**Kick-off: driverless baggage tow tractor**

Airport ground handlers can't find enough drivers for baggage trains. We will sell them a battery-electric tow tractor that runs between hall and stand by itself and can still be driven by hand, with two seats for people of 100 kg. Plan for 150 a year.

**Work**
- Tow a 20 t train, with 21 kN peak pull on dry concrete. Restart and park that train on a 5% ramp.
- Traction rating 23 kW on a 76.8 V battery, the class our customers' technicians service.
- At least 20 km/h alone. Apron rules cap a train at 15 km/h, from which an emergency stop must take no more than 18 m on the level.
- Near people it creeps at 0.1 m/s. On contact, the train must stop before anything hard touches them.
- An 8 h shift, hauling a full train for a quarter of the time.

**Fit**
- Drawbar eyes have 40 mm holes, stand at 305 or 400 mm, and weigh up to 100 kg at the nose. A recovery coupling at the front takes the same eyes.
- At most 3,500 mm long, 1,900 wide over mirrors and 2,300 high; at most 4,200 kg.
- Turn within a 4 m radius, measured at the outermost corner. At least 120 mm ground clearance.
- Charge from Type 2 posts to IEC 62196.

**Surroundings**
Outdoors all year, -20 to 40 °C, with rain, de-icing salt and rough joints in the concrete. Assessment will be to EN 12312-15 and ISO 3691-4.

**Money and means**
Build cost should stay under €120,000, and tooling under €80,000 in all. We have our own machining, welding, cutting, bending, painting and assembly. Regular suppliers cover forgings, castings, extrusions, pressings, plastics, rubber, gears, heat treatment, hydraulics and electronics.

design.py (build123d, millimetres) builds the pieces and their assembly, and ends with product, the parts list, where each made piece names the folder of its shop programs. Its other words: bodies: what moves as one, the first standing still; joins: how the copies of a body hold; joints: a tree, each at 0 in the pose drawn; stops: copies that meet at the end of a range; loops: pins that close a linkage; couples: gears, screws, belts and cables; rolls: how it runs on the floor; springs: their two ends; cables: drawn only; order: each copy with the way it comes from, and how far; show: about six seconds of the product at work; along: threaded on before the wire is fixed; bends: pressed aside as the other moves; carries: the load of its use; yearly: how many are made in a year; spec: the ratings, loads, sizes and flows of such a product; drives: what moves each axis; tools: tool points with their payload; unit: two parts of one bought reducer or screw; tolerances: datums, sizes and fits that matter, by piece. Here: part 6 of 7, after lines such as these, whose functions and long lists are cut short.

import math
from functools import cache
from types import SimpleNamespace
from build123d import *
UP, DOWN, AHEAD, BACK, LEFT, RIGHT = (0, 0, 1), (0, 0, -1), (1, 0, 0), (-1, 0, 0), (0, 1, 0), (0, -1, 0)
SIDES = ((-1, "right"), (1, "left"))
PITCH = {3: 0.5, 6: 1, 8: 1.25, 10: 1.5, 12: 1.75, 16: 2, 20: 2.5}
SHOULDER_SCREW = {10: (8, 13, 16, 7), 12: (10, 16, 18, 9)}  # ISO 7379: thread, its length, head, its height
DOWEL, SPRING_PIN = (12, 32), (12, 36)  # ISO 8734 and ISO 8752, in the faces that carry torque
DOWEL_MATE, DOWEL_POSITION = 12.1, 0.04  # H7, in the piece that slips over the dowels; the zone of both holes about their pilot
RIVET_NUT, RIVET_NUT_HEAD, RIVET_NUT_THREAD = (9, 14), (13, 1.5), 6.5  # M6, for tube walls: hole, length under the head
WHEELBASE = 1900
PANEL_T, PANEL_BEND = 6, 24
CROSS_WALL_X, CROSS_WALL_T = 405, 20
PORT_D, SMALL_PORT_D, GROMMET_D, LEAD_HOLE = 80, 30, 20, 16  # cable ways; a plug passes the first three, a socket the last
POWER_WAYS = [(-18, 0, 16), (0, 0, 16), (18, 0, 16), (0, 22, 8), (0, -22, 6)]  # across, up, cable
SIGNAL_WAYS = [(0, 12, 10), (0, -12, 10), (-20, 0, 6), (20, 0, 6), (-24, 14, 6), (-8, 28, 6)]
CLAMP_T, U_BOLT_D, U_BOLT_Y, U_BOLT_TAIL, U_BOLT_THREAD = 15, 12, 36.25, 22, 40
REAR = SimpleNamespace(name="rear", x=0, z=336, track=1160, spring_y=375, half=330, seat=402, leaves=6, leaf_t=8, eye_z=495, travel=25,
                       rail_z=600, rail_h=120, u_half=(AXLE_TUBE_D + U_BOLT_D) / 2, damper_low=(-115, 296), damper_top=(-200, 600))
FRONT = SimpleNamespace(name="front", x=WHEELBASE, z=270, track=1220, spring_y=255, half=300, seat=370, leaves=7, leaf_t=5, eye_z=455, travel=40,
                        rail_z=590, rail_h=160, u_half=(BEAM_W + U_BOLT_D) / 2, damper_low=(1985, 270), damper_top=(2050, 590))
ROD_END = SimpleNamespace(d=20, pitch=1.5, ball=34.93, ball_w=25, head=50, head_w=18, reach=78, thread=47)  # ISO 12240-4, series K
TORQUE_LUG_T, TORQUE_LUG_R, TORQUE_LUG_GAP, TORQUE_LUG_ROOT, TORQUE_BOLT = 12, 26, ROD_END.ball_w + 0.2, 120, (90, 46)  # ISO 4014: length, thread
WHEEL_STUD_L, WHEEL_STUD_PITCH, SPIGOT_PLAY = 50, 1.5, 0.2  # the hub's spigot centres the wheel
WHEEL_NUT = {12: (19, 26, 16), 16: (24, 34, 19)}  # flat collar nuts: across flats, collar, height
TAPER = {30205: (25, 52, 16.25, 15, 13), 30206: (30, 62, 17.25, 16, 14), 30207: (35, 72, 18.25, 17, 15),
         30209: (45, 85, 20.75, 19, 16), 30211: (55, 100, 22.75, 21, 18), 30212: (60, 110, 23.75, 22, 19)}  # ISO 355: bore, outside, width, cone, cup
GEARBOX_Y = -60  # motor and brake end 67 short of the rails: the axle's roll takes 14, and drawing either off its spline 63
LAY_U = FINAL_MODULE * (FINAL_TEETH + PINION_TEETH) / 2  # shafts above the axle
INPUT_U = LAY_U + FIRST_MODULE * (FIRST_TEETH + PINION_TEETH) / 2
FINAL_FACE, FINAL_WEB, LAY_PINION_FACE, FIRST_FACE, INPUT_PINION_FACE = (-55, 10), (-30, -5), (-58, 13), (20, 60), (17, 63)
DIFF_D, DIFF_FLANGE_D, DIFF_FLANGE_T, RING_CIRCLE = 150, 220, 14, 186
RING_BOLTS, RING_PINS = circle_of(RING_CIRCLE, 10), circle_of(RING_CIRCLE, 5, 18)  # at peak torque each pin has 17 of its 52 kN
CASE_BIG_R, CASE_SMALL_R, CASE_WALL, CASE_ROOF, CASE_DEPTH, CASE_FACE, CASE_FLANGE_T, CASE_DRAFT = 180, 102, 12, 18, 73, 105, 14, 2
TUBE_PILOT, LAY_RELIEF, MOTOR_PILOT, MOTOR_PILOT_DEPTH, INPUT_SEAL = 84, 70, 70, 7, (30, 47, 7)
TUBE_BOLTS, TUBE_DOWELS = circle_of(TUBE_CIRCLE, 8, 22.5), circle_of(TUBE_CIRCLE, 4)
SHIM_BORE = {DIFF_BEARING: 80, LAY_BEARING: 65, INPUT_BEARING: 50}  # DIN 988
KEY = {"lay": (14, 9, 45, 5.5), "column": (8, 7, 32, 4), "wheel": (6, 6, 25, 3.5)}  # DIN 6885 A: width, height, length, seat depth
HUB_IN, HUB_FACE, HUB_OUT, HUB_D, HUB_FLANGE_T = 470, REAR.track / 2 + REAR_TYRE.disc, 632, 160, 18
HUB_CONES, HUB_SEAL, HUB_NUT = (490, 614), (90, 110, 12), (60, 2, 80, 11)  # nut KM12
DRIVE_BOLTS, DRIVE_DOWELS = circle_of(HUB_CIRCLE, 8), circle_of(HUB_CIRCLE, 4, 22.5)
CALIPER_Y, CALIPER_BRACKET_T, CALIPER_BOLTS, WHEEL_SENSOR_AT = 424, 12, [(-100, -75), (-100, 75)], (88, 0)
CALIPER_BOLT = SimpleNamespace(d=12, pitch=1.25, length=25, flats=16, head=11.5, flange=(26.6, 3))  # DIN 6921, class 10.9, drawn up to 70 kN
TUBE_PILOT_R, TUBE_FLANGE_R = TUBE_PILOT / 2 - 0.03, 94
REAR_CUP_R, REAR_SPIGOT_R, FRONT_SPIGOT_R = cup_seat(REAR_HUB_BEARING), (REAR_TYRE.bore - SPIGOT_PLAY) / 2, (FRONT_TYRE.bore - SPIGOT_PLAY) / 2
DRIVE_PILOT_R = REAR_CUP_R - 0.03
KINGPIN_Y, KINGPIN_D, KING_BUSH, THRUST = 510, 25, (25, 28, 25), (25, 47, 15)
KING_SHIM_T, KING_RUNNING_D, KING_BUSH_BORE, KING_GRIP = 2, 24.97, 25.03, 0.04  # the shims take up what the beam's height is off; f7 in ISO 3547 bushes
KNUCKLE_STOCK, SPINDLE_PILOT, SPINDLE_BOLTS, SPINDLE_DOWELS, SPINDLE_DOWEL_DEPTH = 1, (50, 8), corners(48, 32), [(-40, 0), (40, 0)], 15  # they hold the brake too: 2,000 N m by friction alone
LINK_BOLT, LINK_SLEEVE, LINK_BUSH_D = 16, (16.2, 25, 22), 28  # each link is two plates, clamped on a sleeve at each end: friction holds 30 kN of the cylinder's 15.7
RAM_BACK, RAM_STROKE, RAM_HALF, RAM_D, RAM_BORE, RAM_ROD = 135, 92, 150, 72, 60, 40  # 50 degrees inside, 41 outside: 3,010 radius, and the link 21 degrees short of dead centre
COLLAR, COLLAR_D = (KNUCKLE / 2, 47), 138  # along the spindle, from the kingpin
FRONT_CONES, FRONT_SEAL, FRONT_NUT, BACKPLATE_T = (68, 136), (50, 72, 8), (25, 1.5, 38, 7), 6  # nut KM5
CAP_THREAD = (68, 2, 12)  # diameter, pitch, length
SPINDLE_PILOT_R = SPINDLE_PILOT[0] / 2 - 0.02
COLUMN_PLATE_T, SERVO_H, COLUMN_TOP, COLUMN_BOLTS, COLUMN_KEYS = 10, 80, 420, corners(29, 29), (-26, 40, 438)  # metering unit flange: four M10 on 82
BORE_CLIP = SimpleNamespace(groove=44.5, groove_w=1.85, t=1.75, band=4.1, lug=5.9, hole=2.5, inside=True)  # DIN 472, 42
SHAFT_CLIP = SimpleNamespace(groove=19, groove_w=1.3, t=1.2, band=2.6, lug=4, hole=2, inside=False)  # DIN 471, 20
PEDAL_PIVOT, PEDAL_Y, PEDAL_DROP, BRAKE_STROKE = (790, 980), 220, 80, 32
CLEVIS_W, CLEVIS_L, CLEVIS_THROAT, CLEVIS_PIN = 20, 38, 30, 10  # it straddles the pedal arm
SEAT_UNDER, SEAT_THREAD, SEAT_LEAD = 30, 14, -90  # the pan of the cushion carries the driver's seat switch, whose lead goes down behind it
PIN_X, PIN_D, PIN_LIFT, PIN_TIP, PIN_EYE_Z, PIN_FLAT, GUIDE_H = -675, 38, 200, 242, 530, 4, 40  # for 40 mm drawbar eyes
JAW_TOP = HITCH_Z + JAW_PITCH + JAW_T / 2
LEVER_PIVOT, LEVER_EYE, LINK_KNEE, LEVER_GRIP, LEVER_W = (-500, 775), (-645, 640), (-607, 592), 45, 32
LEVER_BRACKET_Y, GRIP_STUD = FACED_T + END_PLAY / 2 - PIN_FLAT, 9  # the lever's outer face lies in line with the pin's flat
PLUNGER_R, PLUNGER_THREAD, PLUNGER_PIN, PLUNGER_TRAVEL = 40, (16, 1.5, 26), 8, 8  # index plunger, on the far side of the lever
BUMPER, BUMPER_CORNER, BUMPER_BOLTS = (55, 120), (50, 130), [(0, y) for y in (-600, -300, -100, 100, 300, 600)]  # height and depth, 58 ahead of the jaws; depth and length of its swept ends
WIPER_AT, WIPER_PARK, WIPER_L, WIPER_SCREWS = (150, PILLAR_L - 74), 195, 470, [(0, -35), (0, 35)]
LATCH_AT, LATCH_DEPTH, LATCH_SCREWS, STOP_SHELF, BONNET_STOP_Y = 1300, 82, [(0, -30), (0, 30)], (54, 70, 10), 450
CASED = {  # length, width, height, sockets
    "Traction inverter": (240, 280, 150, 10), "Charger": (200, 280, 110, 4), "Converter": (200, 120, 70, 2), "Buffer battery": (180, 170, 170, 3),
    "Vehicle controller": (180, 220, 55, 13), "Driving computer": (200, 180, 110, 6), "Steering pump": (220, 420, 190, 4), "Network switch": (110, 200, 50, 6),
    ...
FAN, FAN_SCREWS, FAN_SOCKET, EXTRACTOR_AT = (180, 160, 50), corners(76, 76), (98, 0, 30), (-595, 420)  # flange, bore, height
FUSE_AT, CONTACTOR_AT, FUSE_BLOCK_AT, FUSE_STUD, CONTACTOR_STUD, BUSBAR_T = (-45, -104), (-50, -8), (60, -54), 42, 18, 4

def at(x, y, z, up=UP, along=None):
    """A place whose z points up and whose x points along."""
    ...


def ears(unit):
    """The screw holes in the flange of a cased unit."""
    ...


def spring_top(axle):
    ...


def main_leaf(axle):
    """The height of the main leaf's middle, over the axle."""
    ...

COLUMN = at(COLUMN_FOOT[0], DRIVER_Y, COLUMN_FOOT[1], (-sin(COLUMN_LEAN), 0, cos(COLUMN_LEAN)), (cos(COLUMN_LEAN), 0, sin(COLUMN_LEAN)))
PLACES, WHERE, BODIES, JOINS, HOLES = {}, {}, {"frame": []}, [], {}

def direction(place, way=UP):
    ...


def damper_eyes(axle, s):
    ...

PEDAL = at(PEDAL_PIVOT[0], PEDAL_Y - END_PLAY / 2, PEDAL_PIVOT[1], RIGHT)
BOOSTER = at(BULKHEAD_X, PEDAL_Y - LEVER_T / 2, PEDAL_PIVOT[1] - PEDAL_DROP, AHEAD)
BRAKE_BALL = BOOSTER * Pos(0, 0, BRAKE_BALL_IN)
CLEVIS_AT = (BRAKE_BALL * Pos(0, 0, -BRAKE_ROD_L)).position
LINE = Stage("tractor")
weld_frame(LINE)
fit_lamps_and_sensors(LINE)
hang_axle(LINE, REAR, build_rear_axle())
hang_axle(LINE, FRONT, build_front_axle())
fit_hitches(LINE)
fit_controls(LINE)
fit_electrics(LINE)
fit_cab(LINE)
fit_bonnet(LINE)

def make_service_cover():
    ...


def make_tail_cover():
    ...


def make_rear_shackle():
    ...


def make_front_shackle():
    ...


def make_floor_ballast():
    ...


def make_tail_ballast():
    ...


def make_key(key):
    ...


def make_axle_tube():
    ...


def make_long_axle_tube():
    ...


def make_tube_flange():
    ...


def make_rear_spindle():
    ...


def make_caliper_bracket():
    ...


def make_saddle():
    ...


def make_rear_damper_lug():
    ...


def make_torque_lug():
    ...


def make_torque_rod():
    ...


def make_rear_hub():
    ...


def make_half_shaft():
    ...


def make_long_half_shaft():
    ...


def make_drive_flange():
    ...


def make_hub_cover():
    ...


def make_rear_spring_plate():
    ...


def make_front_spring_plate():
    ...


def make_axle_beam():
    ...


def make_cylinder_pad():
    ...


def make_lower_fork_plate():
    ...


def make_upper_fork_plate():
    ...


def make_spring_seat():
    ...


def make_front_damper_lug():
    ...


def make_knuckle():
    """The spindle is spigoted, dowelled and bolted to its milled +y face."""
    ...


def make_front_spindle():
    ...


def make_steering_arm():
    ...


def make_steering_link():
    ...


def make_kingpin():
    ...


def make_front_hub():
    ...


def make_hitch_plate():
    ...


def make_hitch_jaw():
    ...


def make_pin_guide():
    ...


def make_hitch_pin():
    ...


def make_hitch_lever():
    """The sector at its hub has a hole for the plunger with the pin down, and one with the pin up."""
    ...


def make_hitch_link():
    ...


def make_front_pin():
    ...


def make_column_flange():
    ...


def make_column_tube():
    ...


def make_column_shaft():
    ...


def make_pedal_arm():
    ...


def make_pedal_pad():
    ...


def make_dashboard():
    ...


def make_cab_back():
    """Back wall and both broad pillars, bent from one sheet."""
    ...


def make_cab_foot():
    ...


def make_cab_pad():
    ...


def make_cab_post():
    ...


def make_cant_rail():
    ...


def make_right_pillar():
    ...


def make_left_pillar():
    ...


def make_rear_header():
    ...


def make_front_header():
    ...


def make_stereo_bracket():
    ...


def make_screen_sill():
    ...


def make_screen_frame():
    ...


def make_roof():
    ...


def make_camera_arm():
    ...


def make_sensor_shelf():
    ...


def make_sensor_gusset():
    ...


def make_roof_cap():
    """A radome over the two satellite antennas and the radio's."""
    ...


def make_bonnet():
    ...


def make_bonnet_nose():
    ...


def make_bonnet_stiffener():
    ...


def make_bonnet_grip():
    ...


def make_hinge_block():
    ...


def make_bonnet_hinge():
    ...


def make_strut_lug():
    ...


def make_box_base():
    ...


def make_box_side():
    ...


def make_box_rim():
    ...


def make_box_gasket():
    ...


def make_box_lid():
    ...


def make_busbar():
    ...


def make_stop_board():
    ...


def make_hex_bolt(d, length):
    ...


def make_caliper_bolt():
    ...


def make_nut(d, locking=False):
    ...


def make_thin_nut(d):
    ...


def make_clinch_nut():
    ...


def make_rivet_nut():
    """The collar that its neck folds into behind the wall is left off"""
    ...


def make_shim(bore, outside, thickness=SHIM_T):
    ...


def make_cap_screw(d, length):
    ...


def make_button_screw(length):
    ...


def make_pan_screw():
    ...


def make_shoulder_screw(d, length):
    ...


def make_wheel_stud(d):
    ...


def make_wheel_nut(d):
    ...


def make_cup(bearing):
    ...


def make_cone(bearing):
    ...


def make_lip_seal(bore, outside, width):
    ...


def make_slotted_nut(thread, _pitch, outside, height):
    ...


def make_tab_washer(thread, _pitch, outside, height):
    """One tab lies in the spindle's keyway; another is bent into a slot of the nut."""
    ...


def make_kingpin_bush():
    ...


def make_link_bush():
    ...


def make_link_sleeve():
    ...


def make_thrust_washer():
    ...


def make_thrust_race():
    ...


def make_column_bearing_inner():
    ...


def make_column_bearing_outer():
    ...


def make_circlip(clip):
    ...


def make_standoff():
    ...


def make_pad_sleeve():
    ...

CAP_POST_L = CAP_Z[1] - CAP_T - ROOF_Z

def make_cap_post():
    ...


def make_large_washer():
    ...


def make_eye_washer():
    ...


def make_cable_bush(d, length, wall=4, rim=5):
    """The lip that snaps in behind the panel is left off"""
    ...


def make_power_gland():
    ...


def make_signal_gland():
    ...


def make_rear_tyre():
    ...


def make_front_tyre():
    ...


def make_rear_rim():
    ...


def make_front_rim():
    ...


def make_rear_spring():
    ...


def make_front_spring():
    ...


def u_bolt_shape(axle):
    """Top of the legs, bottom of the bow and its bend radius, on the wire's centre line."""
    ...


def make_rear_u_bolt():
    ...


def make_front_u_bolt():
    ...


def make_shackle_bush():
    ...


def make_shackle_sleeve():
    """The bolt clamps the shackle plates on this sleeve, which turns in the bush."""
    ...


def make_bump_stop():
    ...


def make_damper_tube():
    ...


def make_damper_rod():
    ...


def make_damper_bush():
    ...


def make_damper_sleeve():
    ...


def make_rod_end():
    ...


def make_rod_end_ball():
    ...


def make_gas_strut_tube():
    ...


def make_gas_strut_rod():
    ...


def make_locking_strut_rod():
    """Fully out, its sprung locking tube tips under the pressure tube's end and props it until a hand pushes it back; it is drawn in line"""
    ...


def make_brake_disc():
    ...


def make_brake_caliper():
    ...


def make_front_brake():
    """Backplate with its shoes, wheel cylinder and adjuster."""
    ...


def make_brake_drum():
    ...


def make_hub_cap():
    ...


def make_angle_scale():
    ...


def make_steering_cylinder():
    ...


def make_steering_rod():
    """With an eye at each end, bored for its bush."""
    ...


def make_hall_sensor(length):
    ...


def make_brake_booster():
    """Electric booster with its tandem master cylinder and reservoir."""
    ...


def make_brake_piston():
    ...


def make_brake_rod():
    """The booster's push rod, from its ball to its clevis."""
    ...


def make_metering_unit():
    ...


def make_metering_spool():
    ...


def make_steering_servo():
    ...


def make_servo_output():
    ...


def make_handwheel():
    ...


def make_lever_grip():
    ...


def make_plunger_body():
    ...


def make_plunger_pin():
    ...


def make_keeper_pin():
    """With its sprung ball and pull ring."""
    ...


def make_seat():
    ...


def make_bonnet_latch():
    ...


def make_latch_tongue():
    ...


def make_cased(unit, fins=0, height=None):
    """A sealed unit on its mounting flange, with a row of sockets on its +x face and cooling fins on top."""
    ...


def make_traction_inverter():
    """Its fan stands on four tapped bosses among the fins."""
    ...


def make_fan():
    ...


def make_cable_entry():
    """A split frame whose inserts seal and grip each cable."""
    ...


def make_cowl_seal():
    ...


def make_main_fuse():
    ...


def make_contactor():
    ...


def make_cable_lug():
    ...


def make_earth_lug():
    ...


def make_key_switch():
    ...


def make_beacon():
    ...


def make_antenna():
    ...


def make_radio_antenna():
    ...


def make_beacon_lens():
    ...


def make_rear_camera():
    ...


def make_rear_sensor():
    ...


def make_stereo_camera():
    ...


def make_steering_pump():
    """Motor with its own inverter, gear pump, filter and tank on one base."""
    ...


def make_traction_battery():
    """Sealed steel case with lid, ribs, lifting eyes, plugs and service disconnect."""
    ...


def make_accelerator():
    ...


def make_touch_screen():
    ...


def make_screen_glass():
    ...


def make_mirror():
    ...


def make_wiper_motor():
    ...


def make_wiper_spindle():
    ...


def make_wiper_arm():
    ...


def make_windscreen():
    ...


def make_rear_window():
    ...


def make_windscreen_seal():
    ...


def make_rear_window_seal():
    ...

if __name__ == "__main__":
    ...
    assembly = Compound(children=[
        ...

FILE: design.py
        *[place * make_cap_screw(8, 100) for place in PLACES["Screw M8x100"]],  # Screw M8x100
        PLACES["Axle tube"][0] * make_axle_tube(),  # Axle tube-1
        *[place * make_tube_flange() for place in PLACES["Tube flange"]],  # Tube flange
        *[place * make_caliper_bracket() for place in PLACES["Caliper bracket"]],  # Caliper bracket
        *[place * make_rear_spindle() for place in PLACES["Rear spindle"]],  # Rear spindle
        *[place * make_saddle() for place in PLACES["Saddle"]],  # Saddle
        *[place * make_rear_damper_lug() for place in PLACES["Rear damper lug"]],  # Rear damper lug
        *[place * make_torque_lug() for place in PLACES["Torque lug"]],  # Torque lug
        *[place * make_hex_bolt(12, 35) for place in PLACES["Bolt M12x35"]],  # Bolt M12x35
        *[place * make_rear_hub() for place in PLACES["Rear hub"]],  # Rear hub
        *[place * make_cup(30212) for place in PLACES["Cup 30212"]],  # Cup 30212
        *[place * make_cone(30212) for place in PLACES["Cone 30212"]],  # Cone 30212
        *[place * make_lip_seal(*HUB_SEAL) for place in PLACES["Rear hub seal"]],  # Rear hub seal
        *[place * make_wheel_stud(16) for place in PLACES["Wheel stud M16"]],  # Wheel stud M16
        *[place * make_brake_disc() for place in PLACES["Brake disc"]],  # Brake disc
        *[place * make_hex_bolt(10, 35) for place in PLACES["Bolt M10x35"]],  # Bolt M10x35
        *[place * make_tab_washer(*HUB_NUT) for place in PLACES["Rear tab washer"]],  # Rear tab washer
        *[place * make_slotted_nut(*HUB_NUT) for place in PLACES["Rear hub nut"]],  # Rear hub nut
        PLACES["Half shaft"][0] * make_half_shaft(),  # Half shaft-1
        *[place * make_drive_flange() for place in PLACES["Drive flange"]],  # Drive flange
        *[place * make_hub_cover() for place in PLACES["Hub cover"]],  # Hub cover
        *[place * make_hex_bolt(12, 50) for place in PLACES["Bolt M12x50"]],  # Bolt M12x50
        *[place * make_hex_bolt(8, 16) for place in PLACES["Bolt M8x16"]],  # Bolt M8x16
        *[place * make_brake_caliper() for place in PLACES["Brake caliper"]],  # Brake caliper
        *[place * make_caliper_bolt() for place in PLACES["Caliper bolt"]],  # Caliper bolt
        *[place * make_hex_bolt(12, 25) for place in PLACES["Bolt M12x25"]],  # Bolt M12x25
        *[place * make_hall_sensor(28) for place in PLACES["Wheel speed sensor"]],  # Wheel speed sensor
        *[place * make_rear_spring() for place in PLACES["Rear spring"]],  # Rear spring
        *[place * make_rear_spring_plate() for place in PLACES["Rear spring plate"]],  # Rear spring plate
        *[place * make_rear_u_bolt() for place in PLACES["Rear U-bolt"]],  # Rear U-bolt
        *[place * make_nut(12, locking=True) for place in PLACES["Lock nut M12"]],  # Lock nut M12
        PLACES["Long axle tube"][0] * make_long_axle_tube(),  # Long axle tube-1
        PLACES["Long half shaft"][0] * make_long_half_shaft(),  # Long half shaft-1
        *[place * make_bump_stop() for place in PLACES["Bump stop"]],  # Bump stop
        *[place * make_shackle_bush() for place in PLACES["Shackle bush"]],  # Shackle bush
        *[place * make_shackle_sleeve() for place in PLACES["Shackle sleeve"]],  # Shackle sleeve
        *[place * make_rear_shackle() for place in PLACES["Rear shackle"]],  # Rear shackle
        *[place * make_hex_bolt(16, 120) for place in PLACES["Bolt M16x120"]],  # Bolt M16x120
        *[place * make_nut(16, locking=True) for place in PLACES["Lock nut M16"]],  # Lock nut M16
        *[place * make_torque_rod() for place in PLACES["Torque rod"]],  # Torque rod
        *[place * make_rod_end() for place in PLACES["Rod end"]],  # Rod end
        *[place * make_rod_end_ball() for place in PLACES["Rod end ball"]],  # Rod end ball
        *[place * make_thin_nut(20) for place in PLACES["Thin nut M20x1.5"]],  # Thin nut M20x1.5
        *[place * make_hex_bolt(ROD_END.d, TORQUE_BOLT[0]) for place in PLACES["Shank bolt M20x90"]],  # Shank bolt M20x90
        *[place * make_nut(20, locking=True) for place in PLACES["Lock nut M20"]],  # Lock nut M20
        *[place * make_damper_tube() for place in PLACES["Damper tube"]],  # Damper tube
        *[place * make_damper_rod() for place in PLACES["Damper rod"]],  # Damper rod
        *[place * make_damper_bush() for place in PLACES["Damper bush"]],  # Damper bush
        *[place * make_damper_sleeve() for place in PLACES["Damper sleeve"]],  # Damper sleeve
        *[place * make_eye_washer() for place in PLACES["Eye washer"]],  # Eye washer
        *[place * make_hex_bolt(12, 60) for place in PLACES["Bolt M12x60"]],  # Bolt M12x60
        *[place * make_rear_rim() for place in PLACES["Rear rim"]],  # Rear rim
        *[place * make_rear_tyre() for place in PLACES["Rear tyre"]],  # Rear tyre
        *[place * make_wheel_nut(16) for place in PLACES["Wheel nut M16"]],  # Wheel nut M16
        PLACES["Axle beam"][0] * make_axle_beam(),  # Axle beam-1
        PLACES["Cylinder pad"][0] * make_cylinder_pad(),  # Cylinder pad-1
        *[place * make_upper_fork_plate() for place in PLACES["Upper fork plate"]],  # Upper fork plate
        *[place * make_lower_fork_plate() for place in PLACES["Lower fork plate"]],  # Lower fork plate
        *[place * make_spring_seat() for place in PLACES["Spring seat"]],  # Spring seat
        *[place * make_front_damper_lug() for place in PLACES["Front damper lug"]],  # Front damper lug
        PLACES["Steering cylinder"][0] * make_steering_cylinder(),  # Steering cylinder-1
        PLACES["Steering rod"][0] * make_steering_rod(),  # Steering rod-1
        *[place * make_knuckle() for place in PLACES["Knuckle"]],  # Knuckle
        *[place * make_steering_arm() for place in PLACES["Steering arm"]],  # Steering arm
        *[place * make_kingpin_bush() for place in PLACES["Kingpin bush"]],  # Kingpin bush
        *[place * make_shim(KINGPIN_D, 35, KING_SHIM_T) for place in PLACES["Kingpin shim"]],  # Kingpin shim
        *[place * make_thrust_race() for place in PLACES["Thrust race"]],  # Thrust race
        *[place * make_thrust_washer() for place in PLACES["Thrust washer"]],  # Thrust washer

        *[place * make_kingpin() for place in PLACES["Kingpin"]],  # Kingpin
        *[place * make_angle_scale() for place in PLACES["Angle scale"]],  # Angle scale
        *[place * make_hall_sensor(38) for place in PLACES["Steering angle sensor"]],  # Steering angle sensor
        *[place * make_steering_link() for place in PLACES["Steering link"]],  # Steering link
        *[place * make_link_bush() for place in PLACES["Link bush"]],  # Link bush
        *[place * make_link_sleeve() for place in PLACES["Link sleeve"]],  # Link sleeve
        *[place * make_hex_bolt(LINK_BOLT, 65) for place in PLACES["Bolt M16x65"]],  # Bolt M16x65
        *[place * make_front_spindle() for place in PLACES["Front spindle"]],  # Front spindle
        *[place * make_front_brake() for place in PLACES["Front brake"]],  # Front brake
        *[place * make_front_hub() for place in PLACES["Front hub"]],  # Front hub
        *[place * make_cup(30207) for place in PLACES["Cup 30207"]],  # Cup 30207
        *[place * make_cone(30207) for place in PLACES["Cone 30207"]],  # Cone 30207
        *[place * make_cup(30205) for place in PLACES["Cup 30205"]],  # Cup 30205
        *[place * make_cone(30205) for place in PLACES["Cone 30205"]],  # Cone 30205
        *[place * make_lip_seal(*FRONT_SEAL) for place in PLACES["Front hub seal"]],  # Front hub seal
        *[place * make_wheel_stud(12) for place in PLACES["Wheel stud M12"]],  # Wheel stud M12
        *[place * make_tab_washer(*FRONT_NUT) for place in PLACES["Front tab washer"]],  # Front tab washer
        *[place * make_slotted_nut(*FRONT_NUT) for place in PLACES["Front hub nut"]],  # Front hub nut
        *[place * make_hub_cap() for place in PLACES["Hub cap"]],  # Hub cap
        *[place * make_brake_drum() for place in PLACES["Brake drum"]],  # Brake drum
        *[place * make_front_spring() for place in PLACES["Front spring"]],  # Front spring
        *[place * make_front_spring_plate() for place in PLACES["Front spring plate"]],  # Front spring plate
        *[place * make_front_u_bolt() for place in PLACES["Front U-bolt"]],  # Front U-bolt
        *[place * make_front_shackle() for place in PLACES["Front shackle"]],  # Front shackle
        *[place * make_front_rim() for place in PLACES["Front rim"]],  # Front rim
        *[place * make_front_tyre() for place in PLACES["Front tyre"]],  # Front tyre
        *[place * make_wheel_nut(12) for place in PLACES["Wheel nut M12"]],  # Wheel nut M12
        PLACES["Tail ballast"][0] * make_tail_ballast(),  # Tail ballast-1
        *[place * make_hex_bolt(20, 100) for place in PLACES["Bolt M20x100"]],  # Bolt M20x100
        *[place * make_floor_ballast() for place in PLACES["Floor ballast"]],  # Floor ballast
        *[place * make_hex_bolt(20, 50) for place in PLACES["Bolt M20x50"]],  # Bolt M20x50
        PLACES["Hitch plate"][0] * make_hitch_plate(),  # Hitch plate-1
        *[place * make_hitch_jaw() for place in PLACES["Hitch jaw"]],  # Hitch jaw
        PLACES["Pin guide"][0] * make_pin_guide(),  # Pin guide-1
        *[place * make_hex_bolt(20, 60) for place in PLACES["Bolt M20x60"]],  # Bolt M20x60
        PLACES["Hitch pin"][0] * make_hitch_pin(),  # Hitch pin-1
        PLACES["Screw M8x10"][0] * make_cap_screw(8, 10),  # Screw M8x10-1
        PLACES["Hitch lever"][0] * make_hitch_lever(),  # Hitch lever-1
        *[place * make_shoulder_screw(12, 10) for place in PLACES["Shoulder screw 12x10"]],  # Shoulder screw 12x10
        *[place * make_thin_nut(10) for place in PLACES["Thin nut M10"]],  # Thin nut M10
        PLACES["Plunger body"][0] * make_plunger_body(),  # Plunger body-1
        PLACES["Plunger pin"][0] * make_plunger_pin(),  # Plunger pin-1
        PLACES["Thin nut M16x1.5"][0] * make_thin_nut(16),  # Thin nut M16x1.5-1
        PLACES["Lever grip"][0] * make_lever_grip(),  # Lever grip-1
        PLACES["Hitch link"][0] * make_hitch_link(),  # Hitch link-1
        PLACES["Front pin"][0] * make_front_pin(),  # Front pin-1
        PLACES["Keeper pin"][0] * make_keeper_pin(),  # Keeper pin-1
        PLACES["Brake booster"][0] * make_brake_booster(),  # Brake booster-1
        PLACES["Brake piston"][0] * make_brake_piston(),  # Brake piston-1
        PLACES["Brake rod"][0] * make_brake_rod(),  # Brake rod-1
        *[place * make_hex_bolt(8, 25) for place in PLACES["Bolt M8x25"]],  # Bolt M8x25
        *[place * make_nut(8, locking=True) for place in PLACES["Lock nut M8"]],  # Lock nut M8
        PLACES["Pedal arm"][0] * make_pedal_arm(),  # Pedal arm-1
        PLACES["Pedal pad"][0] * make_pedal_pad(),  # Pedal pad-1
        PLACES["Shoulder screw 10x20"][0] * make_shoulder_screw(CLEVIS_PIN, CLEVIS_W),  # Shoulder screw 10x20-1
        PLACES["Accelerator"][0] * make_accelerator(),  # Accelerator-1
        PLACES["Metering unit"][0] * make_metering_unit(),  # Metering unit-1
        PLACES["Metering spool"][0] * make_metering_spool(),  # Metering spool-1
        PLACES["Steering servo"][0] * make_steering_servo(),  # Steering servo-1
        PLACES["Servo output"][0] * make_servo_output(),  # Servo output-1
        PLACES["Column shaft"][0] * make_column_shaft(),  # Column shaft-1
        *[place * make_key("column") for place in PLACES["Key 8x7x32"]],  # Key 8x7x32
        PLACES["Column tube"][0] * make_column_tube(),  # Column tube-1
        PLACES["Column flange"][0] * make_column_flange(),  # Column flange-1
        *[place * make_hex_bolt(10, 120) for place in PLACES["Bolt M10x120"]],  # Bolt M10x120
        PLACES["Column bearing outer"][0] * make_column_bearing_outer(),  # Column bearing outer-1
        PLACES["Column bearing inner"][0] * make_column_bearing_inner(),  # Column bearing inner-1
        PLACES["Bore circlip"][0] * make_circlip(BORE_CLIP),  # Bore circlip-1
        PLACES["Shaft circlip"][0] * make_circlip(SHAFT_CLIP),  # Shaft circlip-1
        PLACES["Key 6x6x25"][0] * make_key("wheel"),  # Key 6x6x25-1
        PLACES["Handwheel"][0] * make_handwheel(),  # Handwheel-1
        PLACES["Screw M8x20"][0] * make_cap_screw(8, 20),  # Screw M8x20-1
        PLACES["Dashboard"][0] * make_dashboard(),  # Dashboard-1
        *[place * make_clinch_nut() for place in PLACES["Clinch nut M6"]],  # Clinch nut M6
        *[place * make_cap_screw(6, 12) for place in PLACES["Screw M6x12"]],  # Screw M6x12
        PLACES["Key switch"][0] * make_key_switch(),  # Key switch-1
        PLACES["Touch screen"][0] * make_touch_screen(),  # Touch screen-1
        PLACES["Screen glass"][0] * make_screen_glass(),  # Screen glass-1
        PLACES["Service cover"][0] * make_service_cover(),  # Service cover-1
        PLACES["Tail cover"][0] * make_tail_cover(),  # Tail cover-1
        *[place * make_button_screw(10) for place in PLACES["Button screw M6x10"]],  # Button screw M6x10
        *[place * make_seat() for place in PLACES["Seat"]],  # Seat
        PLACES["Seat switch"][0] * make_cased("Seat switch"),  # Seat switch-1
        *[place * make_hex_bolt(8, 20) for place in PLACES["Bolt M8x20"]],  # Bolt M8x20
        *[place * make_cable_bush(PORT_D, CROSS_WALL_T) for place in PLACES["Cable bush"]],  # Cable bush
        PLACES["Power gland"][0] * make_power_gland(),  # Power gland-1
        PLACES["Signal gland"][0] * make_signal_gland(),  # Signal gland-1
        *[place * make_cable_bush(SMALL_PORT_D, PANEL_T) for place in PLACES["Small cable bush"]],  # Small cable bush
        *[place * make_fan() for place in PLACES["Fan"]],  # Fan
        PLACES["Traction inverter"][0] * make_traction_inverter(),  # Traction inverter-1
        PLACES["Steering pump"][0] * make_steering_pump(),  # Steering pump-1
        PLACES["Charger"][0] * make_cased("Charger", fins=16),  # Charger-1
        PLACES["Converter"][0] * make_cased("Converter", fins=6),  # Converter-1
        PLACES["Buffer battery"][0] * make_cased("Buffer battery"),  # Buffer battery-1
        PLACES["Vehicle controller"][0] * make_cased("Vehicle controller"),  # Vehicle controller-1
        PLACES["Driving computer"][0] * make_cased("Driving computer", fins=10),  # Driving computer-1
        PLACES["Network switch"][0] * make_cased("Network switch"),  # Network switch-1
        PLACES["Inertial unit"][0] * make_cased("Inertial unit"),  # Inertial unit-1
        PLACES["Horn"][0] * make_cased("Horn"),  # Horn-1
        PLACES["Earth lug"][0] * make_earth_lug(),  # Earth lug-1
        PLACES["Box base"][0] * make_box_base(),  # Box base-1
        *[place * make_box_side() for place in PLACES["Box side"]],  # Box side
        PLACES["Box rim"][0] * make_box_rim(),  # Box rim-1
        *[place * make_standoff() for place in PLACES["Standoff M3x12"]],  # Standoff M3x12
        PLACES["Cable entry"][0] * make_cable_entry(),  # Cable entry-1
        PLACES["Fuse block"][0] * make_cased("Fuse block"),  # Fuse block-1
        PLACES["Main fuse"][0] * make_main_fuse(),  # Main fuse-1
        PLACES["Contactor"][0] * make_contactor(),  # Contactor-1
        PLACES["Busbar"][0] * make_busbar(),  # Busbar-1
        *[place * make_cable_lug() for place in PLACES["Cable lug"]],  # Cable lug
        *[place * make_nut(8) for place in PLACES["Nut M8"]],  # Nut M8
        PLACES["Stop board"][0] * make_stop_board(),  # Stop board-1
        *[place * make_pan_screw() for place in PLACES["Pan screw M3x6"]],  # Pan screw M3x6
        PLACES["Box gasket"][0] * make_box_gasket(),  # Box gasket-1
        PLACES["Box lid"][0] * make_box_lid(),  # Box lid-1
        *[place * make_cap_screw(6, 8) for place in PLACES["Screw M6x8"]],  # Screw M6x8
        PLACES["Traction battery"][0] * make_traction_battery(),  # Traction battery-1
        *[place * make_pad_sleeve() for place in PLACES["Pad sleeve"]],  # Pad sleeve
        *[place * make_cab_pad() for place in PLACES["Cab pad"]],  # Cab pad
        PLACES["Cab back"][0] * make_cab_back(),  # Cab back-1
        *[place * make_cab_foot() for place in PLACES["Cab foot"]],  # Cab foot
        *[place * make_cab_post() for place in PLACES["Cab post"]],  # Cab post
        *[place * make_cant_rail() for place in PLACES["Cant rail"]],  # Cant rail
        PLACES["Right pillar"][0] * make_right_pillar(),  # Right pillar-1
        PLACES["Left pillar"][0] * make_left_pillar(),  # Left pillar-1
        PLACES["Rear header"][0] * make_rear_header(),  # Rear header-1
        PLACES["Front header"][0] * make_front_header(),  # Front header-1
        PLACES["Screen sill"][0] * make_screen_sill(),  # Screen sill-1
        PLACES["Screen frame"][0] * make_screen_frame(),  # Screen frame-1
        PLACES["Roof"][0] * make_roof(),  # Roof-1
        PLACES["Stereo bracket"][0] * make_stereo_bracket(),  # Stereo bracket-1
        PLACES["Camera arm"][0] * make_camera_arm(),  # Camera arm-1
        PLACES["Sensor shelf"][0] * make_sensor_shelf(),  # Sensor shelf-1
        PLACES["Sensor gusset"][0] * make_sensor_gusset(),  # Sensor gusset-1
        PLACES["Windscreen seal"][0] * make_windscreen_seal(),  # Windscreen seal-1
        PLACES["Windscreen"][0] * make_windscreen(),  # Windscreen-1
        PLACES["Rear window seal"][0] * make_rear_window_seal(),  # Rear window seal-1
        PLACES["Rear window"][0] * make_rear_window(),  # Rear window-1
        PLACES["Wiper motor"][0] * make_wiper_motor(),  # Wiper motor-1
        PLACES["Wiper spindle"][0] * make_wiper_spindle(),  # Wiper spindle-1
        PLACES["Wiper arm"][0] * make_wiper_arm(),  # Wiper arm-1
        PLACES["Stereo camera"][0] * make_stereo_camera(),  # Stereo camera-1
        *[place * make_rivet_nut() for place in PLACES["Rivet nut"]],  # Rivet nut
        *[place * make_cap_screw(6, 20) for place in PLACES["Screw M6x20"]],  # Screw M6x20
        PLACES["Beacon"][0] * make_beacon(),  # Beacon-1
        PLACES["Beacon lens"][0] * make_beacon_lens(),  # Beacon lens-1
        PLACES["Rear camera"][0] * make_rear_camera(),  # Rear camera-1
        PLACES["Rear sensor"][0] * make_rear_sensor(),  # Rear sensor-1
        *[place * make_antenna() for place in PLACES["Antenna"]],  # Antenna
        *[place * make_mirror() for place in PLACES["Mirror"]],  # Mirror
        PLACES["Radio antenna"][0] * make_radio_antenna(),  # Radio antenna-1
        *[place * make_cap_post() for place in PLACES["Cap post"]],  # Cap post
        PLACES["Roof cap"][0] * make_roof_cap(),  # Roof cap-1
        *[place * make_large_washer() for place in PLACES["Large washer"]],  # Large washer
        *[place * make_button_screw(16) for place in PLACES["Button screw M6x16"]],  # Button screw M6x16
        PLACES["Bonnet"][0] * make_bonnet(),  # Bonnet-1
        PLACES["Bonnet nose"][0] * make_bonnet_nose(),  # Bonnet nose-1
        PLACES["Bonnet grip"][0] * make_bonnet_grip(),  # Bonnet grip-1
        *[place * make_bonnet_stiffener() for place in PLACES["Bonnet stiffener"]],  # Bonnet stiffener
        *[place * make_bonnet_hinge() for place in PLACES["Bonnet hinge"]],  # Bonnet hinge
        *[place * make_strut_lug() for place in PLACES["Strut lug"]],  # Strut lug
        PLACES["Bonnet latch"][0] * make_bonnet_latch(),  # Bonnet latch-1
        PLACES["Latch tongue"][0] * make_latch_tongue(),  # Latch tongue-1
        PLACES["Gas strut tube"][0] * make_gas_strut_tube(),  # Gas strut tube-1
        PLACES["Gas strut rod"][0] * make_gas_strut_rod(),  # Gas strut rod-1
        PLACES["Locking strut tube"][0] * make_gas_strut_tube(),  # Locking strut tube-1
        PLACES["Locking strut rod"][0] * make_locking_strut_rod(),  # Locking strut rod-1
        *[place * make_shoulder_screw(10, 10) for place in PLACES["Shoulder screw 10x10"]],  # Shoulder screw 10x10
        *[place * make_hinge_block() for place in PLACES["Hinge block"]],  # Hinge block
        PLACES["Cowl seal"][0] * make_cowl_seal(),  # Cowl seal-1
        PLACES["Bolt M12x70"][0] * make_hex_bolt(12, 70),  # Bolt M12x70-1
    ])


# ================================================================ product
BLUE, BLACK, GREY = "#3f70b5 paint", "black paint", "dark grey paint"
S235, S355, DC01, CASE_STEEL = "mild steel S235", "structural steel S355", "steel DC01", "case-hardening steel 16MnCr5"
MADE = {
    (S235, BLUE): ["Belly plate", "Bulkhead", "Front wall", "Cross wall", "Keel", "Rear plate", "Nose plate", "Seat deck", "Seat pan", "Well cheek", "Camera lug", "Front deck", "Stop shelf", "Right side plate", "Left side plate",
                   "Lidar shelf", "Strut boss", "Stop pad", "Seat bar", "Service cover", "Tail cover", "Pedal bracket", "Lever bracket", "Cab back", "Cab foot", "Cab post", "Right pillar",
                   "Left pillar", "Rear header", "Front header", "Stereo bracket", "Screen sill", "Screen frame", "Roof", "Sensor shelf", "Sensor gusset", "Bonnet stiffener", "Bonnet grip", "Bonnet hinge", "Strut lug"],
    (DC01, BLUE): ["Bonnet", "Bonnet nose"],
    (S355, BLUE): ["Rear rail", "Front rail", "Rear hanger", "Front hanger", "Damper boss", "Torque bracket", "Front jaw", "Column plate"],
    (S235, BLACK): ["Floor plate", "Floor ballast", "Tail ballast", "Motor plate", "Brake plate", "Column tube", "Column flange", "Pedal arm", "Pedal pad", "Dashboard", "Camera arm",
                    "Hitch lever", "Hitch link", "Hinge block"],
    (S235, GREY): ["Cant rail"],
    (S355, BLACK): ["Rear shackle", "Front shackle", "Axle tube", "Long axle tube", "Tube flange", "Rear spindle", "Caliper bracket", "Saddle", "Rear damper lug", "Rear spring plate", "Front spring plate",
                    "Axle beam", "Cylinder pad", "Upper fork plate", "Lower fork plate", "Spring seat", "Front damper lug", "Knuckle", "Steering arm", "Steering link", "Torque lug", "Torque rod",
                    "Hub cover", "Hitch plate", "Hitch jaw", "Pin guide"],
    ("ductile iron", BLACK): ["Rear hub", "Front hub"],
    ("alloy steel 42CrMo4", BLACK): ["Drive flange", "Front spindle"],
    ("ductile iron", GREY): ["Gear case half"],
    (CASE_STEEL, "ground steel"): ["Final gear", "First gear", "Layshaft", "Input shaft", "Kingpin"],
    ("alloy steel 42CrMo4", "blackened steel"): ["Half shaft", "Long half shaft", "Hitch pin", "Front pin"],
    ("steel C45", "blackened steel"): ["Column shaft"],
    (DC01, "light grey paint"): ["Box base", "Box side", "Box lid"],
    (S235, "light grey paint"): ["Box rim"],
    ("copper", "tin"): ["Busbar"],
    ("rubber EPDM", "black rubber"): ["Cab pad", "Box gasket", "Windscreen seal", "Rear window seal"],
    ("ASA", "#e8962e plastic"): ["Roof cap"],
    ("FR4", "green"): ["Stop board"]}
STANDARD = {"Bolt": "ISO4017", "Screw": "ISO4762", "Button screw": "ISO7380", "Countersunk": "ISO10642", "Pan screw": "ISO7045", "Nut": "ISO4032", "Lock nut": "ISO7040",
            "Thin nut": "ISO4035", "Dowel": "ISO2338", "Clinch nut": "CLINCH", "Standoff": "STANDOFF"}
HIGH_TENSILE = ("Bolt M10x35", "Bolt M12x35", "Bolt M12x40", "Bolt M12x50", "Bolt M12x60", "Bolt M16x65")  # class 10.9: M10 drawn up to 41 kN, M12 to 59, M16 to 100


def bought(name, finish, grams, material="steel", threads=()):
    return {"bought": name, "finish": finish, "grams": grams, "material": material, **({"threads": list(threads)} if threads else {})}


def male(d, length, pitch=None, point=(0, 0), z=0):
    return {"male": True, "d": d, "pitch": pitch or PITCH[d], "from": [*point, z], "to": [*point, z - length]}


def female(d, points, low, high, pitch=None):
    return [{"male": False, "d": d, "pitch": pitch or PITCH[d], "from": [x, y, high], "to": [x, y, low]} for x, y in points]


def cross_thread(d, a, b):
    return {"male": False, "d": d, "pitch": PITCH[d], "from": list(a), "to": list(b)}


def shoulder_screw(d, length, grams):
    thread, tip = SHOULDER_SCREW[d][:2]
    return bought(f"shoulder screw {d} x {length}, M{thread}, ISO 7379, 12.9", "blackened steel", grams, "alloy steel 12.9", [male(thread, tip)])


def taper_bearing(name, grams):
    title = "taper roller bearing {}, {} x {} x {}".format(name, *TAPER[name])
    return {f"Cup {name}": bought(title, "ground steel", round(grams / 3), "bearing steel 100Cr6"), f"Cone {name}": bought(title, "ground steel", round(2 * grams / 3), "bearing steel 100Cr6")}


def two_parts(name, first, second):
    """A unit of two pieces, each (piece, finish, grams, material, threads)."""
    return {piece: bought(name, *rest) for piece, *rest in (first, second)}


ALU, CASING = "aluminium", "dark grey paint"
BOOSTER_NAME = "electric brake booster actuator 24 V 500 W with two supplies, tandem master cylinder, 32 mm stroke, 10 MPa, hard-wired stop input, pressure switches, swivelling push rod"
BOUGHT = {
    **taper_bearing(30205, 150), **taper_bearing(30206, 230), **taper_bearing(30207, 330), **taper_bearing(30209, 480), **taper_bearing(30211, 710), **taper_bearing(30212, 900),
    "Shoulder screw 10x10": shoulder_screw(10, 10, 21), "Shoulder screw 10x20": shoulder_screw(CLEVIS_PIN, CLEVIS_W, 27), "Shoulder screw 12x10": shoulder_screw(12, 10, 35),
    "Shank bolt M20x90": bought("hexagon bolt with plain shank M20 x 90, ISO 4014, 8.8", "zinc steel", 290, threads=[male(ROD_END.d, TORQUE_BOLT[1], z=TORQUE_BOLT[1] - TORQUE_BOLT[0])]),
    **two_parts("lined spherical rod end, ISO 12240-4 series K, bore 20, stud M20x1.5, 42.5 kN static", ("Rod end", "zinc steel", 246, "steel", [male(ROD_END.d, ROD_END.thread, ROD_END.pitch, z=ROD_END.reach)]),
                ("Rod end ball", "chrome", 94, "bearing steel 100Cr6")),
    **{"Key {}x{}x{}".format(*key): bought("parallel key DIN6885 A {} x {} x {}, steel C45".format(*key), "steel", round(math.prod(key[:3]) * 0.0075), "steel C45") for key in KEY.values()},
    **{piece: bought("rotary shaft seal {} x {} x {}, type AS, NBR".format(*size), "black rubber", grams, "rubber NBR")
       for piece, size, grams in (("Input seal", INPUT_SEAL, 12), ("Rear hub seal", HUB_SEAL, 60), ("Front hub seal", FRONT_SEAL, 30))},
    "Rear hub nut": bought("shaft nut KM12, M60x2", "steel", 160, threads=female(HUB_NUT[0], [(0, 0)], 0, HUB_NUT[3], HUB_NUT[1])),
    "Front hub nut": bought("shaft nut KM5, M25x1.5", "steel", 28, threads=female(FRONT_NUT[0], [(0, 0)], 0, FRONT_NUT[3], FRONT_NUT[1])),
    "Rear tab washer": bought("tab washer MB12, DIN 5406", "steel", 25), "Front tab washer": bought("tab washer MB5, DIN 5406", "steel", 6),
    "Hardened dowel": bought("hardened dowel pin {} m6 x {}, steel, ISO 8734".format(*DOWEL), "ground steel", 28, "bearing steel 100Cr6"),
    "Spring pin": bought("slotted spring pin ISO 8752 {} x {}, heavy duty, 104 kN".format(*SPRING_PIN), "blackened steel", 20, "spring steel"),
    **{f"Wheel stud M{d}": bought(f"screw-in wheel stud M{d}x1.5 x {WHEEL_STUD_L}, 10.9", "zinc steel", grams, threads=[male(d, WHEEL_STUD_L, WHEEL_STUD_PITCH)]) for d, grams in ((12, 55), (16, 103))},
    **{f"Wheel nut M{d}": bought(f"flat collar wheel nut M{d}x1.5 with captive washer, class 10", "zinc steel", grams, threads=female(d, [(0, 0)], 0, WHEEL_NUT[d][2], WHEEL_STUD_PITCH))
       for d, grams in ((12, 32), (16, 58))},
    "Kingpin bush": bought("wrapped composite bush 25 x 28 x 25", "bronze", 24, "bronze"),
    **two_parts("sealed kingpin thrust bearing 25 x 47 x 15", ("Thrust washer", "ground steel", 40, "bearing steel 100Cr6"), ("Thrust race", "ground steel", 70, "bearing steel 100Cr6")),
    "Column bearing inner": {"bought": "BEARING 6004"}, "Column bearing outer": {"bought": "BEARING 6004"},
    "Bore circlip": {**bought("internal circlip DIN 472, 42 x 1.75", "blackened steel", 5.4, "spring steel"), "flexible": True},
    "Shaft circlip": {**bought("external circlip DIN 471, 20 x 1.2", "blackened steel", 1.3, "spring steel"), "flexible": True},
    "Oil plug": bought("magnetic oil plug M16 with sealing ring", "zinc steel", 50, threads=[male(16, 16)]),
    "Breather": bought("gearbox breather M16", "brass", 70, "brass", [male(16, 16)]),
    "Rivet nut": bought("blind rivet nut M6, flat head, sheet 0.5-3, steel", "zinc steel", 4.3, threads=female(6, [(0, 0)], -RIVET_NUT[1], RIVET_NUT_THREAD - RIVET_NUT[1])),
    "Pad sleeve": bought("spacer sleeve 13 x 18 x 6, steel", "zinc steel", 6),
    **{f"Shim {name}": bought(f"shim ring {bore} x {TAPER[name][1]} x 1, steel, DIN 988; made up from thinner ones as measured", "steel", round((TAPER[name][1] ** 2 - bore**2) * 0.0062))
       for name, bore in SHIM_BORE.items()},
    "Kingpin shim": bought("shim ring 25 x 35 x 2, steel, DIN 988; made up from thinner ones as measured", "steel", 7.4),
    "Link bush": bought("wrapped composite bush 25 x 28 x 20", "bronze", 19, "bronze"),
    "Link sleeve": bought("hardened inner sleeve 16 x 25 x 22", "ground steel", 49, "bearing steel 100Cr6"),
    **two_parts("index plunger M16x1.5, pin 8, travel 8, no rest position", ("Plunger body", "zinc steel", 35, "steel", [male(16, PLUNGER_THREAD[2] - 1, PLUNGER_THREAD[1], z=-1)]),
                ("Plunger pin", "black plastic", 35)),
    "Keeper pin": bought("detent pin 8 x 30 with ring, stainless, 30 kN double shear", "stainless steel", 20, "stainless steel 304"),
    **{f"{name} gland": bought(f"split cable gland for an 80 mm hole, {len(ways)} ways, with strain relief", "black rubber", 110, "rubber EPDM")
       for name, ways in (("Power", POWER_WAYS), ("Signal", SIGNAL_WAYS))},
    "Earth lug": bought("tinned earth ring terminal 10 mm2, M6", "tin", 5, "copper"),
    "Angle scale": bought("magnetic absolute scale, 120 degree segment on a steel carrier", "black plastic", 14),
    "Cap post": bought("hexagon standoff M6 x 70, male and female", "zinc steel", 90, threads=[male(6, 8), *female(6, [(0, 0)], CAP_POST_L - 18, CAP_POST_L)]),
    "Cable bush": bought("cable bush for an 80 mm hole", "black rubber", 30, "rubber EPDM"),
    "Grommet": bought("split grommet for a 20 mm hole", "black rubber", 1.5, "rubber EPDM"),
    "Large washer": bought("large washer M6, ISO 7093", "stainless steel", 3, "stainless steel 304"),
    "Eye washer": bought("large washer M12, ISO 7093", "zinc steel", 22),
    "Small cable bush": bought("split cable bush for a 30 mm hole", "black rubber", 5, "rubber EPDM"),
    **two_parts("wheel 5.00S-12 with pneumatic industrial tyre 7.00-12, 14 ply", ("Rear rim", BLACK, 14000), ("Rear tyre", "black rubber", 25000, "rubber NR")),
    **two_parts("wheel 4.00E-9 with pneumatic industrial tyre 6.00-9, 12 ply", ("Front rim", BLACK, 6500), ("Front tyre", "black rubber", 13000, "rubber NR")),
    "Rear spring": bought("leaf spring, 6 leaves 60 x 8, 660 between eyes, 350 N/mm, with bushes", BLACK, 11000, "spring steel"),
    "Front spring": bought("leaf spring, 7 leaves 60 x 5, 600 between eyes, 135 N/mm, with bushes", BLACK, 7500, "spring steel"),
    **{f"{axle.name.title()} U-bolt": bought(f"{form} U-bolt clamp M12, {2 * axle.u_half - U_BOLT_D:g} inside, 10.9", "zinc steel", grams,
                                             threads=[male(U_BOLT_D, U_BOLT_THREAD, point=(s * axle.u_half, 0), z=u_bolt_shape(axle)[0]) for s, _ in SIDES])
       for axle, form, grams in ((REAR, "round", 430), (FRONT, "square", 490))},
    "Shackle bush": bought("oil-filled bronze bush 20 x 25, cut to 83.6", "bronze", 110, "bronze"),
    "Shackle sleeve": bought("hardened inner sleeve 16 x 20 x 84", "ground steel", 72, "bearing steel 100Cr6"),
    "Bump stop": bought("rubber bump stop 50 x 40, M10 stud", "black rubber", 95, "rubber NR", [male(10, 14)]),
    **two_parts("telescopic hydraulic damper, 120 stroke, eyes for 34 mm bushes", ("Damper tube", BLACK, 1200), ("Damper rod", GREY, 600)),
    **two_parts("bonded rubber bush 12 x 34 x 25, inner sleeve 36 long, 7 degrees conical", ("Damper bush", "black rubber", 16, "rubber NR"), ("Damper sleeve", "zinc steel", 74)),
    **two_parts("bonnet gas strut 10/22 with end stop and 10 mm eyes, 145 stroke, 900 N", ("Gas strut tube", BLACK, 240), ("Gas strut rod", "chrome", 200)),
    **two_parts("bonnet gas strut 10/22 with locking tube, end stop and 10 mm eyes, 145 stroke, 900 N", ("Locking strut tube", BLACK, 240), ("Locking strut rod", BLACK, 500)),
    **two_parts("bevel planetary differential, 8,100 N m, splined side gears", ("Differential case", "steel", 11000, "steel", female(12, RING_BOLTS, FINAL_WEB[0] - DIFF_FLANGE_T, FINAL_WEB[0])),
                ("Side gear", "ground steel", 1200)),
    **two_parts("permanent-magnet traction motor 80 V 23 kW, 106.5 N m at 295 A rated, 380 N m at 1,050 A peak, splined hollow shaft, resolver and winding sensor, IP67",
                ("Motor stator", "aluminium", 44000, ALU), ("Motor rotor", "steel", 16000)),
    **two_parts("spring-applied parking brake 235 N m, 24 V 85 W, splined hub, with hand release", ("Parking brake", "zinc steel", 19000), ("Parking brake disc", "steel", 1400)),
    "Brake disc": bought("brake disc 290 x 16 with a 160 register, dowel holes and a 40-tooth sensor ring", "dark grey paint", 6400, "cast iron"),
    "Brake caliper": bought("floating brake caliper with pads, 54 mm piston", GREY, 3600, "ductile iron", female(CALIPER_BOLT.d, CALIPER_BOLTS, 0, 15, CALIPER_BOLT.pitch)),
    "Caliper bolt": bought("hexagon flange bolt M12x1.25 x 25, DIN 6921, 10.9", "blackened steel", 48, threads=[male(CALIPER_BOLT.d, CALIPER_BOLT.length, CALIPER_BOLT.pitch)]),
    "Front brake": bought("hydraulic drum brake 180 x 34 with shoes", BLACK, 2600),
    "Brake drum": bought("brake drum 180 x 36", BLACK, 3000, "cast iron"),
    "Hub cap": bought("screw-on grease cap M68x2", BLACK, 150, threads=female(CAP_THREAD[0], [(0, 0)], -CAP_THREAD[2], 0, CAP_THREAD[1])),
    **two_parts("double-rod hydraulic steering cylinder 60/40 x 184, foot mounted, with rod eyes, 10 MPa", ("Steering cylinder", BLACK, 10000), ("Steering rod", "chrome", 6000)),
    "Wheel speed sensor": bought("Hall wheel speed sensor M12, 24 V", "stainless steel", 40, "stainless steel", [male(12, 28)]),
    "Steering angle sensor": bought("absolute Hall angle sensor M12, 24 V", "stainless steel", 45, "stainless steel", [male(12, 38)]),
    "Brake booster": bought(BOOSTER_NAME, "aluminium", 4800, ALU), "Brake piston": bought(BOOSTER_NAME, "steel", 170), "Brake rod": bought(BOOSTER_NAME, "zinc steel", 145),
    **two_parts("hydrostatic steering unit 63 cm3 a turn", ("Metering unit", BLACK, 5500, "cast iron", female(10, COLUMN_BOLTS, -COLUMN_PLATE_T - 26, -COLUMN_PLATE_T)), ("Metering spool", "steel", 280)),
    **two_parts("hollow-shaft steering servo motor 24 V 400 W, dual winding, gearbox 16:1, torque sensor, safe torque off", ("Steering servo", "aluminium", 4200, ALU), ("Servo output", "steel", 850)),
    "Handwheel": bought("steering wheel 340 with knob, 20 mm keyed hub", "black plastic", 1600, "PP"),
    "Lever grip": bought("cylindrical grip 28 x 100, M10 stud", "black plastic", 90, "PA6", [male(10, GRIP_STUD)]),
    "Seat": bought("suspended driver's seat with belt", "#22242a plastic", 14000, "PVC", female(6, ears("Seat switch"), SEAT_UNDER, SEAT_UNDER + SEAT_THREAD)),
    "Seat switch": bought("sealed seat switch, normally open, 24 V 1 A", "black plastic", 45, "PBT-GF30"),
    **two_parts("quarter-turn bonnet latch with spring detent, 80 mm grip", ("Bonnet latch", "zinc", 380, "zinc", female(6, LATCH_SCREWS, -10, 0)), ("Latch tongue", "chrome", 240)),
    "Traction battery": bought("lithium iron phosphate battery pack 76.8 V 690 Ah 53 kWh with protection board, thermistors, fused outlets and service disconnect, IP67", "#30343a paint", 415000),
    "Traction inverter": bought("traction inverter 80 V 1,100 A peak, with precharge from its key input, stop input, safe torque off, active short circuit on overvoltage, fan output, CAN, IP67",
                                "aluminium", 11000, ALU, female(6, FAN_SCREWS, CASED["Traction inverter"][2] - 12, CASED["Traction inverter"][2])),
    "Fan": bought("axial fan 180 x 180 x 50, 24 V 40 W, 450 m3/h, with guards, IP68", "black plastic", 850, "PBT-GF30"),
    "Charger": bought("on-board charger 400 V to 80 V, 5 kW", "aluminium", 8000, ALU),
    "Converter": bought("isolated DC converter 80 V to 24 V, 1.2 kW", "aluminium", 2500, ALU),
    "Buffer battery": bought("lithium iron phosphate buffer battery 25.6 V 25 Ah with protection board, thermistor and a fuse on each outlet", "black plastic", 6000, "ABS"),
    "Vehicle controller": bought("vehicle and safety controller 24 V 15 W with fused outputs, CAN", "aluminium", 1500, ALU),
    "Driving computer": bought("sealed driving computer 24 V 150 W with satellite receiver", BLACK, 5500, ALU),
    "Network switch": bought("Ethernet switch and cellular router 24 V 30 W, power over Ethernet", CASING, 1200, ALU),
    "Inertial unit": bought("inertial measuring unit 24 V 3 W", "red paint", 350, ALU),
    "Horn": bought("horn 24 V 40 W", "black plastic", 400, "ABS"),
    "Steering pump": bought("electro-hydraulic steering pump 80 V 2.5 kW with inverter, 10 MPa, 4 l tank", BLACK, 26000),
    "Junction box": bought("sealed junction box, twelve keyed sockets", "black plastic", 350, "PBT-GF30"),
    "Main fuse": bought("fuse 355 A 125 V in its holder, M8 studs", "white plastic", 300, "PBT-GF30", [male(8, 16, point=(s * FUSE_STUD, 0), z=CASED["Main fuse"][2] + 16) for s, _ in SIDES]),
    "Contactor": bought("sealed main contactor 500 A, coil 24 V 4 W, M8 studs", "black plastic", 450, "PBT-GF30",
                        [male(8, 16, point=(s * CONTACTOR_STUD, 0), z=CASED["Contactor"][2] + 16) for s, _ in SIDES]),
    "Fuse block": bought("two-pole fuse and relay block 125 V, four ways: 10 A, 80 A, 25 A, and 63 A through a relay with 24 V coil", "black plastic", 600, "PBT-GF30"),
    "Cable entry": bought("split cable entry frame with gasket and sealing inserts, 12 ways, with strain relief, IP66", "black plastic", 380, "PA6"),
    "Cable lug": bought("tinned cable lug 95 mm2, M8", "tin", 55, "copper"),
    "Lidar": bought("16-line lidar 24 V 9 W, IP67", "black plastic", 800, ALU),
    "Camera": bought("hitch camera 24 V 2 W, IP69", "black plastic", 150, "PA6"),
    "Rear camera": bought("rear-view camera 24 V 2 W, IP69", "black plastic", 150, "PA6"),
    "Stereo camera": bought("stereo camera 24 V 6 W", "black plastic", 700, ALU),
    "Rear sensor": bought("corner radar 24 V 5 W", "white plastic", 350, "PBT-GF30"),
    "Sonar": bought("ultrasonic sensor 24 V 1 W", "black plastic", 60, "PBT-GF30"),
    "Antenna": bought("satellite antenna, L1 and L2", "white plastic", 400, "ASA"),
    "Radio antenna": bought("cellular and Wi-Fi antenna, 700 to 5,900 MHz", "white plastic", 250, "ASA"),
    "Bumper edge": bought("foam safety bumper 55 x 120 with contact strip, two channels, on an aluminium rail", "black rubber", 3400, "foam", female(8, BUMPER_BOLTS, 0, 18)),
    "Cowl seal": bought("self-adhesive lip seal 20 x 38, cut to 1,390", "black rubber", 190, "rubber EPDM"),
    **two_parts("LED headlamp 24 V 30 W", ("Headlamp", "black plastic", 600, ALU), ("Headlamp lens", "white plastic", 150, "PC")),
    **two_parts("LED tail, stop and turn lamp 24 V 6 W", ("Tail lamp", "black plastic", 200, "ABS"), ("Tail lamp lens", "#a8362e plastic", 120, "PC")),
    **two_parts("LED beacon 24 V 12 W", ("Beacon", "black plastic", 350, "ABS"), ("Beacon lens", "#b5562c plastic", 200, "PC")),
    "Corner lamp": bought("LED corner and turn lamp 24 V 4 W", "light grey plastic", 400, "PC"),
    "Reflector": bought("self-adhesive side reflector", "white plastic", 9, "acrylic"),
    **two_parts("vehicle charging inlet IEC 62196 Type 2, 400 V 16 A, with push-in cap, IP55", ("Charge socket", "white plastic", 260, "PA6"), ("Charge cap", "white plastic", 35, "TPE")),
    **two_parts("emergency stop station, 40 mm head, twist release, 2 NC", ("Stop station", "yellow plastic", 150, "PC"), ("Stop button", "red plastic", 30, "PC")),
    "Inching station": bought("two-button inching station 24 V", "grey plastic", 200, "PC"),
    "Key switch": bought("key and direction switch 24 V", "black plastic", 120, "PA6"),

    **two_parts("touch screen 10 inch, 24 V 10 W, on its stand", ("Touch screen", "black plastic", 1300, "ABS"), ("Screen glass", "#1c2733 plastic", 160, "glass")),
    "Accelerator": bought("electronic floor pedal, two Hall channels", "black plastic", 700, "PA6-GF30"),
    "Mirror": bought("wing mirror 200 x 120 on its arm", "black plastic", 900, "PP"),
    **two_parts("wiper gear motor 24 V 30 W, 8 N m", ("Wiper motor", "black plastic", 900, "zinc", female(6, WIPER_SCREWS, 0, 10)), ("Wiper spindle", "steel", 70)),
    "Wiper arm": bought("wiper arm with 300 mm blade", BLACK, 220),
    "Windscreen": bought("laminated safety glass 5 mm, cut to size", "clear", 8700, "glass"),
    "Rear window": bought("toughened safety glass 5 mm, cut to size", "clear", 7600, "glass")}


def pieces():
    listed = {piece: {"folder": piece.lower().replace(" ", "_").replace("-", "_"), "material": material, "finish": finish} for (material, finish), names in MADE.items() for piece in names}
    for piece in PLACES:
        kind, _, size = piece.rpartition(" ")
        if piece not in listed:
            listed[piece] = BOUGHT.get(piece) or {"bought": f"{STANDARD[kind]} {size}" + " 10.9" * (piece in HIGH_TENSILE)}
    return listed


def dowel_pattern(face, pilot_r, dowels, side):
    """Dowel holes are placed from the joint face and its pilot. The seats lie under the face (-1), their mates over it (1)."""
    point = lambda x, y, z: list((face * Pos(x, y, z)).position)
    return {"datums": [point(math.hypot(*dowels[0]) + 0.75 * DOWEL[0], 0, 0), point(pilot_r, 0, -3)],
            "features": [{"at": point(x, y, 5 * side), "size": "H7", "position": DOWEL_POSITION} for x, y in dowels]}


TOLERANCES = {"Gear case half": dowel_pattern(at(0, 0, CASE_FACE), TUBE_PILOT / 2, TUBE_DOWELS, -1),
              "Tube flange": dowel_pattern(Location(), TUBE_PILOT_R, TUBE_DOWELS, 1),
              "Rear hub": dowel_pattern(at(0, 0, HUB_OUT - HUB_IN), REAR_CUP_R, DRIVE_DOWELS, -1),
              "Drive flange": dowel_pattern(Location(), DRIVE_PILOT_R, DRIVE_DOWELS, 1),
              "Knuckle": dowel_pattern(at(0, COLLAR[0], 0, LEFT), SPINDLE_PILOT[0] / 2, SPINDLE_DOWELS, -1),
              "Front spindle": dowel_pattern(at(0, 0, COLLAR[0]), SPINDLE_PILOT_R, SPINDLE_DOWELS, 1)}
JOINTS, LOOPS, SPRINGS = [], [], []


def joint(name, on, point, axis, kind="hinge", moves=None, **more):
    JOINTS.append({"name": name, "type": kind, "on": on, "moves": moves or name, "at": list(point), "axis": list(axis), **more})


def telescope(name, on, start, end, other, stroke):
    """A damper or strut: its tube swings on one body, and its rod's eye is pinned to the other."""
    joint(f"{name} tube", on, start, LEFT)
    joint(f"{name} rod", f"{name} tube", start, (end - start).normalized(), "slide", range=stroke)
    LOOPS.append({"between": [f"{name} rod", other], "at": list(end), "axis": LEFT})


for axle, carried in ((REAR, "rear springs"), (FRONT, "front axle")):
    swing, title = round(math.degrees(math.asin(axle.travel / axle.half)), 1), axle.name.title()
    joint(f"{axle.name} suspension", "frame", (axle.x + axle.half, 0, axle.eye_z), LEFT, moves=carried, range=[-swing, swing], flexes=f"{title} spring-1")
    if axle is REAR:  # the springs bend at their seats, and the torque rods keep the axle upright
        joint("rear spring seat", carried, (axle.x, REAR.spring_y, main_leaf(axle)), LEFT, moves="rear axle", range=[-swing - 1, swing + 1], flexes="Rear spring-2")
    for k, (s, hand) in enumerate(SIDES, 1):
        SPRINGS.append({"copy": f"{title} spring-{k}", "from": ["frame", [axle.x - axle.half, s * axle.spring_y, axle.eye_z]],
                        "to": [f"{axle.name} axle", [axle.x, s * axle.spring_y, spring_top(axle)]]})
        telescope(f"{axle.name} {hand} damper", f"{axle.name} axle", *damper_eyes(axle, s), "frame", [-55, 55])
for name, u in (("differential", 0), ("layshaft", LAY_U), ("rotor", INPUT_U)):
    joint(name, "rear axle", (0, GEARBOX_Y, REAR.z + u), LEFT)
joint("steering", "front axle", (WHEELBASE - RAM_BACK, 0, FRONT.z), LEFT, "slide", "steering rod", range=[-RAM_STROKE, RAM_STROKE])
joint("handwheel", "frame", COLUMN.position, direction(COLUMN), moves="column", range=[-810, 810])
joint("brake", "frame", BOOSTER.position, AHEAD, "slide", "brake piston", range=[0, BRAKE_STROKE])
joint("brake rod", "brake piston", BRAKE_BALL.position, LEFT)
joint("pedal", "frame", PEDAL.position, RIGHT)
LOOPS.append({"between": ["pedal", "brake rod"], "at": list(CLEVIS_AT), "axis": LEFT})
joint("hitch pin", "frame", (PIN_X, 0, JAW_TOP), UP, "slide", range=[0, PIN_LIFT], after={"plunger": PLUNGER_TRAVEL}, holds_by=["Plunger pin-1", "Hitch lever-1"])
joint("plunger", "frame", WHERE["Plunger body-1"].position, LEFT, "slide", range=[0, PLUNGER_TRAVEL])
joint("hitch lever", "frame", (LEVER_PIVOT[0], 0, LEVER_PIVOT[1]), LEFT)
